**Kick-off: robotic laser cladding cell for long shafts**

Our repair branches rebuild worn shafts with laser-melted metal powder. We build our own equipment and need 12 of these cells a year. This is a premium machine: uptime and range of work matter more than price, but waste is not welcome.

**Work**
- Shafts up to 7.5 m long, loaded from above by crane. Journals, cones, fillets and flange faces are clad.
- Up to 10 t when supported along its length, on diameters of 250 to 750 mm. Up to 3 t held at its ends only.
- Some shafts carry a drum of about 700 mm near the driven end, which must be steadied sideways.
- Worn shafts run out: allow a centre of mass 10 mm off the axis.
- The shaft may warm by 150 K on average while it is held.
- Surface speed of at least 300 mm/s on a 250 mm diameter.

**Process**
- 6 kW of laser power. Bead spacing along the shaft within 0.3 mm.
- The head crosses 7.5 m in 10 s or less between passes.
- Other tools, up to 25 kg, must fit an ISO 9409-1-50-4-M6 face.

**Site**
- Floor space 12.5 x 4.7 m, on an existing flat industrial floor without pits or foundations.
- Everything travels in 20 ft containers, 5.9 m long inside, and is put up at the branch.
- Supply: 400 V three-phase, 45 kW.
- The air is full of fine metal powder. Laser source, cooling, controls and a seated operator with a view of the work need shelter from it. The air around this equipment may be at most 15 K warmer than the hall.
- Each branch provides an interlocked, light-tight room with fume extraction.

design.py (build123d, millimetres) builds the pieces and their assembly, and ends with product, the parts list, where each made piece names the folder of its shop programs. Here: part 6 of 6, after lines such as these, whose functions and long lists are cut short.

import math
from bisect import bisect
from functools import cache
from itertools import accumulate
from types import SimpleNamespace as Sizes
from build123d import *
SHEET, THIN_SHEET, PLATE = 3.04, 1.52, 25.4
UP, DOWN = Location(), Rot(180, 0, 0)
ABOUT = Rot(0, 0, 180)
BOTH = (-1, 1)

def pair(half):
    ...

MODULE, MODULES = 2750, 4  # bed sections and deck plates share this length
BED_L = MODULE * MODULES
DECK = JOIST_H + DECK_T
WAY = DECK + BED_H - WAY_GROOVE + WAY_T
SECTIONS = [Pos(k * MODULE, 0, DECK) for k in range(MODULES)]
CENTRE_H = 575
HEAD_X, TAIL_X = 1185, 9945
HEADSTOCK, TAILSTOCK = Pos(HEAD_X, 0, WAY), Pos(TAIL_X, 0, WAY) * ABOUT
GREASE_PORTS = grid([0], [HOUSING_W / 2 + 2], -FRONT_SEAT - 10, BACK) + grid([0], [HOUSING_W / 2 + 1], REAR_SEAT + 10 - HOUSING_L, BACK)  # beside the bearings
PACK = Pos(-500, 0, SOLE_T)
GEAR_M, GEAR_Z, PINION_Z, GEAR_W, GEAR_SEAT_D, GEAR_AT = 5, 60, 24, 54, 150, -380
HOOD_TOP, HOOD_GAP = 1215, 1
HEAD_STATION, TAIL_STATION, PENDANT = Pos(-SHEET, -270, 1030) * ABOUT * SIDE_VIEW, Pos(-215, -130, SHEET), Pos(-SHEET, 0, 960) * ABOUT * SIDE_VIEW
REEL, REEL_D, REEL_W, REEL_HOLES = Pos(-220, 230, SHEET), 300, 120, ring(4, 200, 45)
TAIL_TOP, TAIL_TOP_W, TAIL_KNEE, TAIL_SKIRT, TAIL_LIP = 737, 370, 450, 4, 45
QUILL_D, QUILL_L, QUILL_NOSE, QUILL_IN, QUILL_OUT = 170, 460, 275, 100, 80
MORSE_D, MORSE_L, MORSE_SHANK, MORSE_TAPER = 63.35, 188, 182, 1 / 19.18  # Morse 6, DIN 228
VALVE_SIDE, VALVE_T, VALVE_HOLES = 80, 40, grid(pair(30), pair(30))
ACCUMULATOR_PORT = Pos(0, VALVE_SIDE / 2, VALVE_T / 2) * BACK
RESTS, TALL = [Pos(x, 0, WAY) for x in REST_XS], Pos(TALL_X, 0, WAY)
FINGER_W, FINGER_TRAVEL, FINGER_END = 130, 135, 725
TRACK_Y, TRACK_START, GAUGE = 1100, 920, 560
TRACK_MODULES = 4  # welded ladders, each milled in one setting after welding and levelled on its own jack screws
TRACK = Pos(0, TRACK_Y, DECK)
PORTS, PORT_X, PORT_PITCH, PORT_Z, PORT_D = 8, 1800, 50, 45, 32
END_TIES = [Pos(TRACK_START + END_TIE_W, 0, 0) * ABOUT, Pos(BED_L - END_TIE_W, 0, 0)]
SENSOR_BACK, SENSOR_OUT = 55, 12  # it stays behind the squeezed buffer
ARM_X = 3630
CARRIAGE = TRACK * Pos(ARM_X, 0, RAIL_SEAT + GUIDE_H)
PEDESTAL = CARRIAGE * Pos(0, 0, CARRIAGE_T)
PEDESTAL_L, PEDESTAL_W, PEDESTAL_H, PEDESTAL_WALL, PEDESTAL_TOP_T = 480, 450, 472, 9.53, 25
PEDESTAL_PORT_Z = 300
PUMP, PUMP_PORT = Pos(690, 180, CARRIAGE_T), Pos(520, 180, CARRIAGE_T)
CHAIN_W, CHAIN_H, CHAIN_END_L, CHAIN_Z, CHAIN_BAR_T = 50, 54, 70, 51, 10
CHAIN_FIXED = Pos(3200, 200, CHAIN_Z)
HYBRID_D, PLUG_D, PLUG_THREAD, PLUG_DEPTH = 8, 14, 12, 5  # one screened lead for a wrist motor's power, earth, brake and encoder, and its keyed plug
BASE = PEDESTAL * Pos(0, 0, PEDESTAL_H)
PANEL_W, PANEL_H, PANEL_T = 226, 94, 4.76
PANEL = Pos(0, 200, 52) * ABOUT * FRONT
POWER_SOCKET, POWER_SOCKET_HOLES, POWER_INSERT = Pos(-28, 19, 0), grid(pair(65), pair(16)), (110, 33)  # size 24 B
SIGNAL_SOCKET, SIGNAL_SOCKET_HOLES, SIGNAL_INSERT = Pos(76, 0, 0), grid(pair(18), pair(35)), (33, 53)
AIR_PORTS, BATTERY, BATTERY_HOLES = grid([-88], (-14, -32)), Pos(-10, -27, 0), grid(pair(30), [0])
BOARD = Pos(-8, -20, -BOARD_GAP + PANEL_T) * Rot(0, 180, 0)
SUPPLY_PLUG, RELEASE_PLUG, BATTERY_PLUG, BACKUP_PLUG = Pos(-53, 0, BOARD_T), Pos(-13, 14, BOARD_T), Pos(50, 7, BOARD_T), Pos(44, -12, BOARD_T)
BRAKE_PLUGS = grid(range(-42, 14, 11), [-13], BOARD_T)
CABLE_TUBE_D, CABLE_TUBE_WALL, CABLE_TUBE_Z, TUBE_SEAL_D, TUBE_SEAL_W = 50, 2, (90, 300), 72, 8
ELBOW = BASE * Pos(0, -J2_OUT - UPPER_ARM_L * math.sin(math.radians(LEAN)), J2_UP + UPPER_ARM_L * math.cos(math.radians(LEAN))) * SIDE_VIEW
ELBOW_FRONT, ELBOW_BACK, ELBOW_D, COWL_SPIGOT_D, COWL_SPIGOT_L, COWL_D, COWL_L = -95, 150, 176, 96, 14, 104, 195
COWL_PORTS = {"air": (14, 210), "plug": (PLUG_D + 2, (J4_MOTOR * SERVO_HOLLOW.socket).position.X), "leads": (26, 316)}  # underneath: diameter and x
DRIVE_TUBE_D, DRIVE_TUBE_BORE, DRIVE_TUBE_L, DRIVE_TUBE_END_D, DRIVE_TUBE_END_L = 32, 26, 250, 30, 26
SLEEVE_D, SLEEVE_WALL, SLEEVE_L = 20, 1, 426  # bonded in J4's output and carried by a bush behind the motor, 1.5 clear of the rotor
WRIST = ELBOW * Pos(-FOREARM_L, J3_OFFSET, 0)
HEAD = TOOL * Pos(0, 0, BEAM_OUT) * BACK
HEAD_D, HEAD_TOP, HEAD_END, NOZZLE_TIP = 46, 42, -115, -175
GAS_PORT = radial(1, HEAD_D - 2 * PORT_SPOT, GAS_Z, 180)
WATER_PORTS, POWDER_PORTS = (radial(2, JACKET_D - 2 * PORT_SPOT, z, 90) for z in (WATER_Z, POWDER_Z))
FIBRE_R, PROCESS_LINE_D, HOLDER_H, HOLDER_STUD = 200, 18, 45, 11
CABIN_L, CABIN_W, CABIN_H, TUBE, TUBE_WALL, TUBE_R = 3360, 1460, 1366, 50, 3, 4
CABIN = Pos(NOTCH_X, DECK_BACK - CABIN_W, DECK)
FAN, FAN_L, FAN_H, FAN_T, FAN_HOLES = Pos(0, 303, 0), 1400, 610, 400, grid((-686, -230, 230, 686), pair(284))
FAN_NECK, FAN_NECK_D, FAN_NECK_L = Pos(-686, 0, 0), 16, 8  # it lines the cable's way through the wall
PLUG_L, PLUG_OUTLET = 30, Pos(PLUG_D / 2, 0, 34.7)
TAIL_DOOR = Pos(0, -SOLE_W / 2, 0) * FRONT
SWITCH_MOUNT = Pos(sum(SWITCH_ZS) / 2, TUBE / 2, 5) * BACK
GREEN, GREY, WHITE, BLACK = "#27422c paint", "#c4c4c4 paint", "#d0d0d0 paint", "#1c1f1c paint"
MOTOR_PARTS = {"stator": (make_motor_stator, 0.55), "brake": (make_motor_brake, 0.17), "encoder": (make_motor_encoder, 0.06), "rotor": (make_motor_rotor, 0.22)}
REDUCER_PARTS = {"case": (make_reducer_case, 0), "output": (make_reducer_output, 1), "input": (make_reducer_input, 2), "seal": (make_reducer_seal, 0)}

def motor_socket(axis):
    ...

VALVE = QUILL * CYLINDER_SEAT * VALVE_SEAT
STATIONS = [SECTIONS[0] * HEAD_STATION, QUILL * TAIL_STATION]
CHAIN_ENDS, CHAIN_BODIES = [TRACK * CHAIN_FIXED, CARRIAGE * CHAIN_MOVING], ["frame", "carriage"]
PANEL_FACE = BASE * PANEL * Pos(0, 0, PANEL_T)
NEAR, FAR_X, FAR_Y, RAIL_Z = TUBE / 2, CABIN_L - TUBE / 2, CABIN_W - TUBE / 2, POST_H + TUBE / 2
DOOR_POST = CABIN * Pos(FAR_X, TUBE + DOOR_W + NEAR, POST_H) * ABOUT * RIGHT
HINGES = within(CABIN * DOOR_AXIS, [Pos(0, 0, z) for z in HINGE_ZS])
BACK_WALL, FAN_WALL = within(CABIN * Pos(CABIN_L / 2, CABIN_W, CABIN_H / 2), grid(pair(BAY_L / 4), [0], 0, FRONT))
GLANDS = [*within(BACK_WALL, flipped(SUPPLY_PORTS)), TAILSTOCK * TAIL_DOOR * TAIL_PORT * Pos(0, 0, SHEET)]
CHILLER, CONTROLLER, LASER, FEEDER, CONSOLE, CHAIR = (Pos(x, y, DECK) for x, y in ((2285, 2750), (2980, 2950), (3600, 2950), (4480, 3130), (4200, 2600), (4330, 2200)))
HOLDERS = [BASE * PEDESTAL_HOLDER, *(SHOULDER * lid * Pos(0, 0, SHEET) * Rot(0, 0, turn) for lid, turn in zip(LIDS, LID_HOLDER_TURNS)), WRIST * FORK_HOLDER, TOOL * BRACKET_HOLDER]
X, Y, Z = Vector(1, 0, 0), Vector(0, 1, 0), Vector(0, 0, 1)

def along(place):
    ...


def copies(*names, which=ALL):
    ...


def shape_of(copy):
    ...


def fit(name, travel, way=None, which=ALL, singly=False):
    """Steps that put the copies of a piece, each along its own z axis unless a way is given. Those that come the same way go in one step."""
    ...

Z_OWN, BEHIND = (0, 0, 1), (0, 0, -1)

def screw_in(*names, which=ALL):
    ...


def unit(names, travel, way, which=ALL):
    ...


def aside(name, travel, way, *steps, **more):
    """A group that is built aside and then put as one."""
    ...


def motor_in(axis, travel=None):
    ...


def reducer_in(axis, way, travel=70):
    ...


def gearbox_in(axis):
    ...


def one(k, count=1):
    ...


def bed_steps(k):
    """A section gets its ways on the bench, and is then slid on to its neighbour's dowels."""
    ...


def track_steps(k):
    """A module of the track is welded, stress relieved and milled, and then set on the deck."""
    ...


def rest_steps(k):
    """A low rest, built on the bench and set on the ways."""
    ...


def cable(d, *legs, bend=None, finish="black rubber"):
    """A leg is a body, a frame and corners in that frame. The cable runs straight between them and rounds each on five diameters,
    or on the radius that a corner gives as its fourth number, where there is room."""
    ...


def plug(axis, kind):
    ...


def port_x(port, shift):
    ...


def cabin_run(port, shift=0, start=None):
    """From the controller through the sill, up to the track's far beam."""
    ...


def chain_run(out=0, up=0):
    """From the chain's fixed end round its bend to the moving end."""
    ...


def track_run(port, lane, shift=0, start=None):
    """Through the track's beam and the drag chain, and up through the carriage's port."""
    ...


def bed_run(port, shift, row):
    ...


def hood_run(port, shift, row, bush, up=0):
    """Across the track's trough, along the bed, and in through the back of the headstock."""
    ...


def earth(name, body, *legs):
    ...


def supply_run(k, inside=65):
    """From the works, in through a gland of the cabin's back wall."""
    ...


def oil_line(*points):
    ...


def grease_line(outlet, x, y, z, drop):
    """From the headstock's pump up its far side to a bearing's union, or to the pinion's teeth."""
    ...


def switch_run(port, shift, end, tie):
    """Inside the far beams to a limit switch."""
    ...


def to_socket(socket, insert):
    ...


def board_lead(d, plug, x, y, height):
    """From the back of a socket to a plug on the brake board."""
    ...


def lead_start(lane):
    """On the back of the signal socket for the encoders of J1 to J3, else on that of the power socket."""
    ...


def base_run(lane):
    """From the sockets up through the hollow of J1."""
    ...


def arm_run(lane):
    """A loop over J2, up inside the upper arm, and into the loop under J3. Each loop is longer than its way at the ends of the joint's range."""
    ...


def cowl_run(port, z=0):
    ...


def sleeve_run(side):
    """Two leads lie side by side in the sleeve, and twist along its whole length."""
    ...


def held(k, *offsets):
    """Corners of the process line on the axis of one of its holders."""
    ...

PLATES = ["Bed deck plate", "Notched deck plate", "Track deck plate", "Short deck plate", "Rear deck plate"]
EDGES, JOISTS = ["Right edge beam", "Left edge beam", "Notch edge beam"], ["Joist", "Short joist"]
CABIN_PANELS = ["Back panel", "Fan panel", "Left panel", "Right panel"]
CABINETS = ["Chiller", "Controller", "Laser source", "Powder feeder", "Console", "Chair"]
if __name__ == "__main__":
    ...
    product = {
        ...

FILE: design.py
        # Rails. The controller takes 400 V 63 A three-phase with earth, and the laser source 400 V 32 A, from the works' supply. Behind its main switch and a breaker each,
        # the controller feeds the chiller (400 V 14 A), the feeder (230 V 2 A), the fan unit (400 V 2.5 A) and, through the safety contactors, the power pack (400 V 2 A, with its 24 V valve).
        # Its own rails are a 560 V link for the spindle's driver, a 280 V link behind a transformer for the other seven, and 24 V 10 A.
        # Driver 1 to 6 (36, 54, 21, 9, 9, 9 A peak): J1 to J6, by the arm's power cable and socket, on contacts for 70, 70, 40, 16, 16 and 16 A. Driver 7 (36 A): track. Driver 8 (60 A): spindle.
        # The brakes take 24 V from the safety contactors, and each has a switched return of its own, so that the pendant can release one axis alone. The brake board fuses the arm's six, and clamps each at 33 V to close it fast.
        # Each encoder has a serial input of its driver; those of the arm go by the signal cable and socket, and the battery keeps their turns.
        # The wrist motors have one hybrid lead each, whose encoder pairs branch off in the base. Each lubricator has a 24 V output, the carriage's by the track's encoder cable.
        # The limit switches, the door switch, the three stop buttons, the pendant's stop and enabling switch and the quill's pressure switch go to safety inputs,
        # which drop the contactors of drivers and power pack, the brakes and the laser's interlock. The tailstock's signals share the reel's cable with the power pack.
        # The pose monitor reads the encoders of track and arm, and opens the laser's interlock before the head points at the cabin. The controller caps its own draw at 17 kW.
        # Each motor's lead has an earth core; deck with cabin, bed, track, carriage and tailstock have an earth wire on a screw of their own.
        # The work zone is open: the site adds a light-tight, interlocked enclosure with fume extraction.
        "cables": [
            cable(20, supply_run(0), ("frame", CONTROLLER, (GLANDS[0].position.X - CONTROLLER.position.X, 280, GLANDS[0].position.Z - DECK))),
            cable(16, supply_run(1), ("frame", LASER, (-200, 365, GLANDS[1].position.Z - DECK), (-200, 260, GLANDS[1].position.Z - DECK))),
            cable(CHAIN_H, *chain_run(), finish="black plastic"),
            *(cable(d, *track_run(port, lane, shift), *to_socket(*socket)) for d, port, lane, shift, *socket in ((18, 4, 2, 0, POWER_SOCKET, POWER_INSERT), (12, 5, 0, -5, SIGNAL_SOCKET, SIGNAL_INSERT))),
            cable(12, *track_run(6, 3, -5), ("carriage", CARRIAGE, (115, 20, 269)), plug("Track", "power")),
            cable(6, *track_run(6, 4, 7), ("carriage", CARRIAGE, (60, 20, 365)), plug("Track", "encoder")),
            cable(5, ("carriage", CHAIN_ENDS[1], (0, -4, -17), (110, -4, -17)), ("carriage", CARRIAGE * PUMP_PORT, (-3, 2, -100), (-3, 2, 30), (75, 2, 30))),
            *(cable(d, *hood_run(1, shift, row, 0), plug("Spindle", kind)) for d, shift, row, kind in ((16, -4, 660, "power"), (6, 8, 640, "encoder"))),
            cable(5, *hood_run(2, -1, 605, 1, -6), ("frame", HEADSTOCK * PACK, (-150, 0, 40), (-65, 0, 40))),
            cable(5, *hood_run(3, -6, 590, 1, 4), ("frame", SECTIONS[0], (60, 330, 800)), ("frame", STATIONS[0], (0, 0, -60), (0, 0, -SHEET - 8))),
            cable(8, *bed_run(3, 4, 570), ("frame", SECTIONS[0], (-43, 570, 6), (-43, 0, 6)), ("frame", SECTIONS[0] * PENDANT, (0, 0, 40))),
            *(grease_line(k, port.position.Z, 0, CENTRE_H + port.position.Y + 15, 30) for k, port in enumerate(GREASE_PORTS)), grease_line(-1, GEAR_AT + GEAR_W / 2, 68, 380, 0),
            cable(12, cabin_run(0, 4), ("frame", UP, (port_x(0, 4), 560, DECK + PORT_Z), (PORT_X + 270, 490, DECK + 7)), ("tailstock", TAILSTOCK, (-95, -490, DECK + 7 - WAY), (-95, -490, 30)),
                  ("tailstock", TAILSTOCK * TAIL_DOOR * REEL, (125, -200, 90), (125, -REEL_D / 2, 90))),
            cable(12, ("tailstock", TAILSTOCK * TAIL_DOOR * REEL, (-REEL_D / 2, 0, 90), (-200, 0, 90)), ("tailstock", GLANDS[3], (0, 0, 90), (0, 0, -208))),
            cable(5, ("tailstock", STATIONS[1], (0, 0, -SHEET - 8), (0, 0, -50)), ("tailstock", TAILSTOCK, (-450, -215, 120), (-450, -90, 120))),
            cable(5, ("tailstock", VALVE * ABOUT * ACCUMULATOR_PORT, (0, 0, 45), (0, 0, 80)), ("tailstock", TAILSTOCK, (-637, -130, 680), (-637, -130, 220), (-510, -130, 120), (-510, -90, 120))),
            cable(5, *switch_run(0, -7, TRACK_START, END_TIES[0])), cable(5, *switch_run(2, -7, BED_L, END_TIES[1])),
            earth("deck", "frame", ("frame", CONTROLLER, (-220, -280, 30), (-220, -305, 10))),
            earth("bed", "frame", *hood_run(2, 5, 625, 0, 9), ("frame", HEADSTOCK, (-700, 230, 45), (-480, 220, 34), (-350, 200, 34))),
            earth("track", "frame", cabin_run(5, 7), ("frame", TRACK, (port_x(5, 7), 67, PORT_Z), (CHAIN_FIXED.position.X - 250, 67, PORT_Z), (CHAIN_FIXED.position.X - 55, 120, 80))),
            earth("carriage", "carriage", ("carriage", CHAIN_ENDS[1], (0, 12, 17), (70, 12, 17), (70, -45, 60))),
            earth("tailstock", "tailstock", ("tailstock", TAILSTOCK, (-400, -70, 80), (-350, -70, 80), (-350, -120, 33))),
            *(cable(12, ("tailstock", TAILSTOCK, (x, 60, 205), (x, 130, 205), (x, 130, 380), (port, 130, CENTRE_H), (port, side, CENTRE_H))) for x, port, side in ((-470, -339, 45), (-520, -637, VALVE_SIDE / 2))),  # oil to the rod's end and to the holding valve
            cable(6, ("tailstock", TAILSTOCK, (-637, -VALVE_SIDE / 2, CENTRE_H), (-637, -90, CENTRE_H), (-339, -90, CENTRE_H), (-339, -45, CENTRE_H))),  # the valve's pilot line
            oil_line((500, 280), (456, 280)), oil_line((600, 120), (600, -280), (456, -280)), oil_line((470, 205), (-250, 205), (-300, 280), (-344, 280)),  # to the runner blocks
            oil_line((400, 0), (-280, 0), (-280, -280), (-344, -280)), oil_line((380, -20), (40, -141), (-28, -141)),  # and over the rack's pinion
            *(board_lead(2, SUPPLY_PLUG * Pos(0, y, 0), 20, 26 + y, 24) for y in pair(2)), board_lead(4, RELEASE_PLUG, -30, 7, 20), board_lead(2.5, BACKUP_PLUG, 68, -20, 30),
            *(board_lead(2.5, plug, 20 - 11 * k, 12, 14) for k, plug in enumerate(BRAKE_PLUGS)),
            *(cable(1.5, ("carriage", BASE * PANEL * BATTERY, (0, s, PANEL_T), (0, s, -4.5)), ("carriage", BASE * PANEL * BOARD * BATTERY_PLUG, (16, s, -4.3), (16, s, 14), (s, 0, 14), (s, 0, 0))) for s in BOTH),
            cable(9, *base_run(0), ("turret", BASE, (-90, 60, 360), (-40, 290, 340)), plug("J1", "power")),
            cable(5, *base_run(1), ("turret", BASE, (-50, 40, 435), (-30, 225, 435)), plug("J1", "encoder")),
            cable(10, *base_run(2), ("turret", BASE, (150, -50, 500)), plug("J2", "power")),
            cable(5, *base_run(3), ("turret", BASE, (250, -90, 440)), plug("J2", "encoder")),
            cable(8, *base_run(4), *arm_run(0), ("elbow", ELBOW, (170, -200, 90)), plug("J3", "power")),
            cable(5, *base_run(5), *arm_run(4), ("elbow", ELBOW, (150, -200, 130)), plug("J3", "encoder")),
            cable(HYBRID_D, *base_run(6), *arm_run(1), cowl_run("plug"), ("elbow", motor_socket("J4"), (0, 0, PLUG_L))),
            cable(HYBRID_D, *base_run(7), *arm_run(2), *sleeve_run(-1), ("forearm", motor_socket("J5"), (0, 0, PLUG_L + 40), (0, 0, PLUG_L))),
            cable(HYBRID_D, *base_run(8), *arm_run(3), *sleeve_run(1), ("forearm", WRIST, (450, 40, 15), (370, 0, 35), (175, 0, 35, 24), (155, 0, 61.7, 24), (122, 0, 61.7, 24), (82, 40, 61.7, 24), (42, 0, 61.7, 24)),
                  ("wrist", motor_socket("J6") * PLUG_OUTLET, (1, 0, 0))),
            *(cable(3, ("carriage", PANEL_FACE * SIGNAL_SOCKET, (0, 6 * lane - 28, -14), (0, 6 * lane - 28, -30)), ("carriage", lead_start(lane), (0, 6 * lane - 54, 14), (0, 0, 32))) for lane in (6, 7, 8)),
            *(cable(4, ("carriage", BASE * PANEL * port, (0, 0, 0), (0, 0, -80)), ("carriage", BASE, (3 * s, 0, 14)), ("turret", BASE, (3 * s, 0, 200), (3 * s, 0, CABLE_TUBE_Z[1] + 50)),
                    *arm_run(lane), cowl_run("air", 2.5 * s), ("elbow", ELBOW, (COWL_PORTS["air"][1], 84, 2.5 * s)), finish="blue plastic") for s, lane, port in zip(BOTH, (5, 6), AIR_PORTS)),  # two spare air lines, plugged under the cowl
            cable(5, ("frame", DOOR_POST * SWITCH_MOUNT, (45, 0, 12), (90, 0, 12)), ("frame", CABIN, (3280, 568, 800), (3280, 600, 4), (3100, 930, 4), (2470, 930, 4), (2470, 690, 4)), ("frame", CONTROLLER, (240, -340, 4), (240, -280, 30))),
            cable(8, ("frame", CONSOLE, (-195, -30, 30), (-260, -30, 5)), ("frame", CONTROLLER, (200, -380, 5), (200, -280, 30))),
            *(cable(d, ("frame", CONTROLLER, (x, 280, z), (x, 350, z)), ("frame", at, (0, behind, z), (0, back, z))) for d, x, z, at, behind, back in ((14, -200, 30, CHILLER, 550, 330), (8, 200, 30, LASER, 350, 260), (8, 160, 45, FEEDER, 175, 130))),
            cable(8, ("frame", CONTROLLER, (220, 280, 986), (220, 360, 986)), ("frame", FAN_WALL * FAN * FAN_NECK, (0, 0, 70), (0, 0, FAN_NECK_L))),
            *(cable(19, ("frame", CHILLER, (215, 330, z), (215, 560, z)), ("frame", LASER, (120, 360, z), (120, 260, z)), finish="blue plastic") for z in (250, 300)),  # the laser's water, out and back
            # Fibre, water out and back, shield gas and powder meet at the feeder, and share the process line from there to the head
            cable(7, ("frame", LASER, (290, 180, 100)), ("frame", FEEDER, (-242, 0, 100))),
            *(cable(8, ("frame", CHILLER, (260, 330, z), (260, 560, z)), ("frame", FEEDER, (-200, 180, z), (-200, 130, z)), finish="blue plastic") for z in (350, 375)),
            cable(10, supply_run(2, 42), ("frame", FEEDER, (-100, 208, 123), (-100, 130, 123)), finish="blue plastic"),  # argon hose
            cable(PROCESS_LINE_D, *track_run(7, 1, start=[(4238, 3070, DECK + 20), (3948, 3070, DECK + 20), (3948, 2130, DECK + 20), (port_x(7, 0), 2130, DECK + NEAR)]),
                  ("carriage", PEDESTAL, (-100, 118, PEDESTAL_PORT_Z), (-106, 400, PEDESTAL_PORT_Z), (-106, 400, PEDESTAL_H + HOLDER_H)), ("carriage", HOLDERS[0], (-104, 0, HOLDER_H)), held(0, 0, 410),
                  ("carriage", BASE, (-620, -345, -60, FIBRE_R)), held(1, -330, 0, 480), held(2, -220, 0, 50), held(3, -300, 0, 215), held(4, -215, 12), bend=FIBRE_R / 2, finish=GREEN),
            cable(7, held(3, 0, 275), ("tool", HEAD, (0, 0, 275, FIBRE_R), (0, 0, HEAD_TOP + 20)), finish=GREEN),  # the fibre leaves the line at the wrist
            *(cable(4, ("tool", HOLDERS[4], (0, 0, HOLDER_H), (30, 0, HOLDER_H)), ("tool", HEAD, (-75, 2.2 * port.position.Y, port.position.Z + 25)), ("tool", HEAD * port, (0, 0, 36), (0, 0, 14))) for port in GAS_PORT + WATER_PORTS + POWDER_PORTS)],
        "order": [
            *aside("deck", 100, Z, *(fit(name, 100, Z, singly=True) for name in JOISTS + EDGES + PLATES)),
            *(step for k in range(MODULES) for step in bed_steps(k)),

            *screw_in("Earth screw", which=one(0)), *screw_in("Jack bolt", "Bed anchor"), *fit("Blanking plug", 15), *fit("Powder tray", 120, singly=True),
            *aside("headstock", 100, Z, fit("Spindle housing", 10, Z, one(0)), fit("Sole plate", 20, -Z, one(0)), screw_in("Housing screw", which=one(0, 4)), fit("Housing dowel", 60, -Z, one(0, 2)),
                   fit("Grease pump", 20), screw_in("Grease pump screw"), fit("Grease union", 8),
                   *(unit(["Front bearing cup", "Front bearing cone"], 90, X, one(k)) for k in (0, 1)),
                   fit("Bearing cap", 10, which=one(0)), fit("Spindle seal", 20, which=one(0)), screw_in("Bearing cap screw", which=one(0, 6)), fit("Spindle", 450), fit("Bearing sleeve", 400, -X),
                   unit(["Rear bearing outer ring", "Rear bearing inner ring"], 200, -X), fit("Bearing cap", 150, which=one(1)), fit("Spindle seal", 150, which=one(1)), screw_in("Bearing cap screw", which=one(1, 6)),
                   fit("Seal sleeve", 150, -X), fit("Spindle key", 15), fit("Spindle gear", 100, -X), fit("Spindle nut", 30, -X), fit("Drive post", 20),
                   aside("spindle drive", 130, -X, fit("Drive plate", 10), gearbox_in("Spindle"), fit("Spindle pinion", 70), motor_in("Spindle")), screw_in("Drive post screw")),
            *fit("Clamp plate", HEAD_X, -X, one(0, 2)), *screw_in("Clamp bolt", which=one(0, 4)), *screw_in("Earth screw", which=one(1)),
            *fit("Headstock face", 100), *screw_in("Headstock face screw"), *unit(["Chuck", "Chuck jaw"], 30, X), *screw_in("Chuck screw"),
            *aside("headstock cover", HOOD_TOP, Z, fit("Headstock hood", 10), fit("Headstock front", 10, -Y), fit("Headstock back", 10, Y), fit("Headstock door nut", 5),
                   fit("Control station", 15, which=one(0)), screw_in("Station screw", which=one(0, 2)), fit("Pendant holder", 10), screw_in("Pendant holder screw")),
            *screw_in("Headstock hood screw"), *fit("Hood bush", 15), *fit("Headstock door", 10), *screw_in("Headstock door screw"),
            *aside("tailstock", 100, Z, fit("Spindle housing", 10, Z, one(1)), fit("Sole plate", 20, -Z, one(1)), screw_in("Housing screw", which=one(1, 4)), fit("Housing dowel", 60, -Z, one(1, 2)),
                   fit("Power pack", 20), screw_in("Power pack screw"), unit(["Lifter", "Lifter roller"], 35, Z), screw_in("Lifter screw")),
            *fit("Clamp plate", BED_L - TAIL_X, X, one(1, 2)), *screw_in("Clamp bolt", which=one(1, 4)), *fit("Way stop", 120), *screw_in("Way stop screw"), *screw_in("Earth screw", which=one(4)),
            *aside("tailstock cover", TAIL_TOP, Z, fit("Tailstock hood", 10), fit("Door nut", 5), fit("Tailstock face", 10), fit("Tailstock end", 10, BEHIND), fit("Tailstock handle", 10),
                   fit("Control station", 15, which=one(1)), [{"put": [screw], "path": [40 * X, -TAIL_TOP * Z]} for screw in copies("Station screw", which=one(1, 2))]), *fit("Hood plug", 10), *screw_in("Tailstock hood screw"),
            *aside("barrel", 700, -X, fit("Quill barrel", 10), fit("Quill", QUILL_L), screw_in("Key screw"),
                   aside("cylinder", 160, X, fit("Barrel cap", 10), unit(["Cylinder", "Cylinder rod"], 180, X), screw_in("Cylinder screw")), screw_in("Barrel cap screw"),
                   fit("Holding valve", 10), screw_in("Holding valve screw")),
            *fit("Barrel screw", 300), {"put": ["Accumulator-1"], "path": [-170 * Z, 400 * Y]}, *unit(["Live centre", "Centre point"], MORSE_L, -X),
            *aside("tailstock door", 20, Y, fit("Tailstock door", 10), fit("Gland", 15, which=one(3)), fit("Gland nut", 12, which=one(3)), fit("Cable reel", 10), screw_in("Reel screw")), *screw_in("Lower door screw", "Upper door screw"),
            *(step for k in range(len(RESTS)) for step in rest_steps(k)), *fit("Handwheel", 40), *screw_in("Handwheel screw"),
            *aside("tall rest", 300, Z, fit("Steady beam", 10), fit("Steady post", 20, (0, -1, 0)), fit("Steady cap", 20), fit("Post knob", 12), fit("Shoe finger", 20), fit("Steady shoe", 20, Y), screw_in("Shoe screw"),
                   aside("wheel finger", 20, Z, fit("Wheel finger", 10), aside("steady wheel", 150, Z, fit("Steady wheel", 10), fit("Wheel bearing", 25)), fit("Wheel pin", FINGER_W + 5), fit("Wheel pin screw", 20)),
                   fit("Finger keeper", 20), screw_in("Shoe keeper screw", "Wheel keeper screw")),
            *fit("Way clamp", 60, (0, -1, 0)), *screw_in("Rest clamp screw"), {"put": copies("Steady clamp screw"), "path": [-91 * Z, 300 * X]},
            *(step for k in range(TRACK_MODULES) for step in track_steps(k)),
            *fit("Beam bush", 150), *screw_in("Track jack screw", "Track anchor"), *fit("Buffer", 20), *fit("Limit switch", SENSOR_BACK + 5),
            *fit("Chain end", 130, Z, one(0)), *screw_in("Chain screw", which=one(0, 2)), *screw_in("Earth screw", which=one(2)),
            *fit("Rack", 40), *screw_in("Rack screw"), *fit("Rail", 40, singly=True), *screw_in("Rail screw"), *fit("Guide block", ARM_X, -X, singly=True)[::-1],
            *aside("carriage", 180, Z, fit("Carriage plate", 10), fit("Striker", 20, -Z), fit("Chain driver", 20, -Z), screw_in("Earth screw", which=one(3)), fit("Carriage bush", 35), gearbox_in("Track"), fit("Rack pinion", 35), motor_in("Track"),
                   aside("pedestal", PEDESTAL_H, Z, fit("Pedestal shell", 10), fit("Pedestal foot", 30, -Z), fit("Pedestal back", 60, Y), fit("Pedestal top", 20), fit("Base dowel", 20)), screw_in("Pedestal screw"),
                   fit("Oil pump", 20), screw_in("Oil pump screw"), fit("Pump cover", 70, Z), screw_in("Pump cover screw")), *screw_in("Guide screw"),
            {"put": ["Chain end-2"], "path": [700 * X, 100 * Y, 250 * Z]}, *({"put": [screw], "path": [60 * Y, 700 * X, 250 * Z]} for screw in copies("Chain screw", which=one(1, 2))),
            *aside("hatch", 10, Y, fit("Hatch cover", 10), fit("Edge trim", 12, Z)), *screw_in("Hatch screw"),
            *aside("arm base", 40, Z, fit("Turret", 10),
                   aside("J1 drive", 60, -Z, unit([f"J1 reducer {part}" for part in REDUCER_PARTS], 10, Z), fit("J1 gear", 20, Z), screw_in("J1 gear screw"), fit("J1 case O-ring", 50, Z), fit("J1 output O-ring", 5, -Z)), screw_in("J1 case screw"),
                   aside("sealed base", 20, -Z, fit("Arm base", 10), fit("Tube seal", 15)), screw_in("J1 output screw"),
                   fit("Cable tube", 220), fit("Tube bush", 20),
                   aside("J1 motor", 70, Z, unit([f"J1 {part}" for part in MOTOR_PARTS], 10, Z), fit("J1 pinion", 40), fit("J1 pinion washer", 15), screw_in("J1 pinion screw"), fit("J1 motor O-ring", 60)),
                   screw_in("J1 motor screw"), fit("Eye bolt", 22),
                   aside("panel", 60, Y, fit("Base panel", 10), fit("Standoff", 15, BEHIND), fit("Brake board", 10), screw_in("Board screw"), fit("Arm socket", 20), fit("Signal socket", 20), fit("Socket screw", 70),
                         fit("Battery box", 10), screw_in("Battery screw"), fit("Air fitting", 7)), screw_in("Panel screw")),
            *screw_in("Base screw"), *reducer_in("J2", -X), *motor_in("J2"), *aside("upper arm", 20, -X, fit("Upper arm", 10), fit("Arm bush", 20)), *screw_in("J2 output screw"),
            *aside("elbow", 20, X, fit("Elbow", 10), reducer_in("J3", -X), motor_in("J3"), reducer_in("J4", -Y),
                   aside("J4 motor", DRIVE_TUBE_L + 20, Y, unit([f"J4 {part}" for part in MOTOR_PARTS], 10, Y), fit("Drive tube", 20)), screw_in("J4 motor screw"),
                   fit("Sleeve bush", 15), screw_in("Sleeve bush screw"), fit("Cable sleeve", SLEEVE_L + 5), fit("Motor cowl", COWL_L), screw_in("Cowl screw"), fit("Motor plug", 30, which=one(0))),
            *fit("Base vent", 13), *fit("Grease nipple", 8), *fit("Grease relief", 8),
            *screw_in("J3 output screw"), *(step for k in (0, 1) for step in aside(f"lid {k + 1}", 20, -X, fit("Arm lid", 10, which=one(k)), fit("Line holder", 15, which=one(k + 1)), fit("Holder nut", 10, which=one(k)))),
            *screw_in("Lid screw"), *fit("Forearm", 50), *screw_in("J4 output screw"),
            *aside("wrist", 50, -Y, fit("Wrist fork", 10), unit(["Bevel case", "Bevel output", "Bevel input"], 110, -X), screw_in("Bevel screw"), motor_in("J5", 150), fit("Motor plug", 20, which=one(1)),
                   fit("Wrist body", 150), reducer_in("J5", -X), screw_in("J5 output screw"), fit("Trunnion", 40), unit(["Wrist bearing outer ring", "Wrist bearing inner ring"], 15, X),
                   aside("belt drive", 20, -X, fit("Pulley", 10), [{"put": ["Belt-1"], "in_place": "wound"}]), fit("Pulley screw", 15, singly=True),
                   aside("J6 drive", 130, -Y, fit("Motor adapter", 10), motor_in("J6"), reducer_in("J6", -Y, 30)), screw_in("Adapter screw"), fit("Tool flange", 10), screw_in("J6 output screw"),
                   fit("Angled plug", 40), fit("Cover gasket", 25), fit("Belt cover", 25), fit("Cable cover", 25), screw_in("Wrist cover screw")),
            *screw_in("Fork screw"), *fit("Flange dowel", 15), *fit("Head bracket", 10), *screw_in("Bracket screw"), *fit("Head body", 40, -Y), *fit("Bracket cap", 40), *screw_in("Bracket cap screw"),
            *(step for k in (0, 3, 4) for step in fit("Line holder", 15, which=one(k))),
            *(step for name in ("Cover glass", "Glass O-ring", "Glass sleeve", "Nozzle core") for step in fit(name, 85, BEHIND)),
            *aside("nozzle", 85, -Z, fit("Water jacket", 10), fit("Nozzle cone", 30, BEHIND)), *fit("Head fitting", 7),
            *(step for name in ("Lens", "Lens spacer", "Collimator", "Lens O-ring", "Fibre socket") for step in fit(name, 100)), *screw_in("Fibre socket screw"),
            *aside("cabin", CABIN_H, Z, *(fit(name, CABIN_H, Z, singly=True) for name in ("Cabin post", "Door post", "Cabin sill", "Back rail", "Side rail", "Long roof rail", "Short roof rail")),
                   *(fit(name, 40, BEHIND, singly=True) for name in CABIN_PANELS), fit("Hinge pin half", 10, X),
                   fit("Fan", 20, BEHIND), screw_in("Fan screw"), fit("Gland", 15, which=one(0, 3)), fit("Gland nut", 12, which=one(0, 3))),
            {"put": ["Door switch-1"], "path": [-10 * Y, 100 * X]}, *screw_in("Door switch screw"), *fit("Sill bush", TUBE + 10),
            {"put": ["Controller-1"], "path": [550 * X, CABIN_H * Z]}, *(step for name in CABINETS if name != "Controller" for step in fit(name, CABIN_H)), *fit("Stop button", 35), *fit("Pendant", 100, Z),
            *fit("Roof panel", 40, Z), *({"put": [screw], "path": [12 * along(shape_of(screw).location), -60 * Z, -CABIN_W * Y]} for screw in copies("Roof screw")),
            *aside("door", 40, Z, fit("Door frame", 10), fit("Door handle", 10), fit("Hinge socket half", 10, X), fit("Glazing tape", 20, BEHIND), fit("Door pane", 20, BEHIND), turn={"at": HINGES[0].position, "axis": Z, "angle": 90}),
            *aside("glazing", 40, -Y, fit("Front pane", 10, singly=True), fit("Pane strip", 10, BEHIND), [{"put": ["Glazing gasket-1"], "in_place": "wound"}])],
        "show": [
            {"move": {"track": -1400, "J2": 3, "J3": 22, "J5": -25}, "seconds": 1.4},
            {"move": {"track": 2900, "spindle": 540}, "seconds": 4.3, "steady": True},
            {"move": {"J1": 25, "J2": -15, "J3": 0, "J4": 40, "J5": 0, "J6": -40}, "seconds": 1.2}],
        "carries": [{"on": copies("Rest roller", which=one(k, 2)), "newtons": 33000} for k in range(len(RESTS))],
        "tolerances": {"together": [["Arm base", "Pedestal top"], ["Spindle housing", "Sole plate"]]},
        "spec": {"flows": [{"of": "water", "bar": 4, "in": (HEAD * WATER_PORTS[0] * Pos(0, 0, 8)).position, "out": (HEAD * WATER_PORTS[1] * Pos(0, 0, 8)).position, "bore": 2},
                           {"of": "argon gas", "bar": 0.2, "in": (HEAD * GAS_PORT[0] * Pos(0, 0, 8)).position, "out": (HEAD * Pos(0, 0, NOZZLE_TIP + 4)).position, "bore": 2},
                           {"of": "argon gas with powder", "bar": 0.5, "in": (HEAD * POWDER_PORTS[0] * Pos(0, 0, 8)).position, "out": (HEAD * Pos(7.8, 0, NOZZLE_TIP + 3)).position, "bore": 0.8}],
                 "mates": [["Tool flange-1", "PCD 50"]], "volts": 400, "watts": 45_000, "grams": 16_800_000},  # the mass is an estimate: 11.5 t for the cell and 5.3 t for its deck
    }
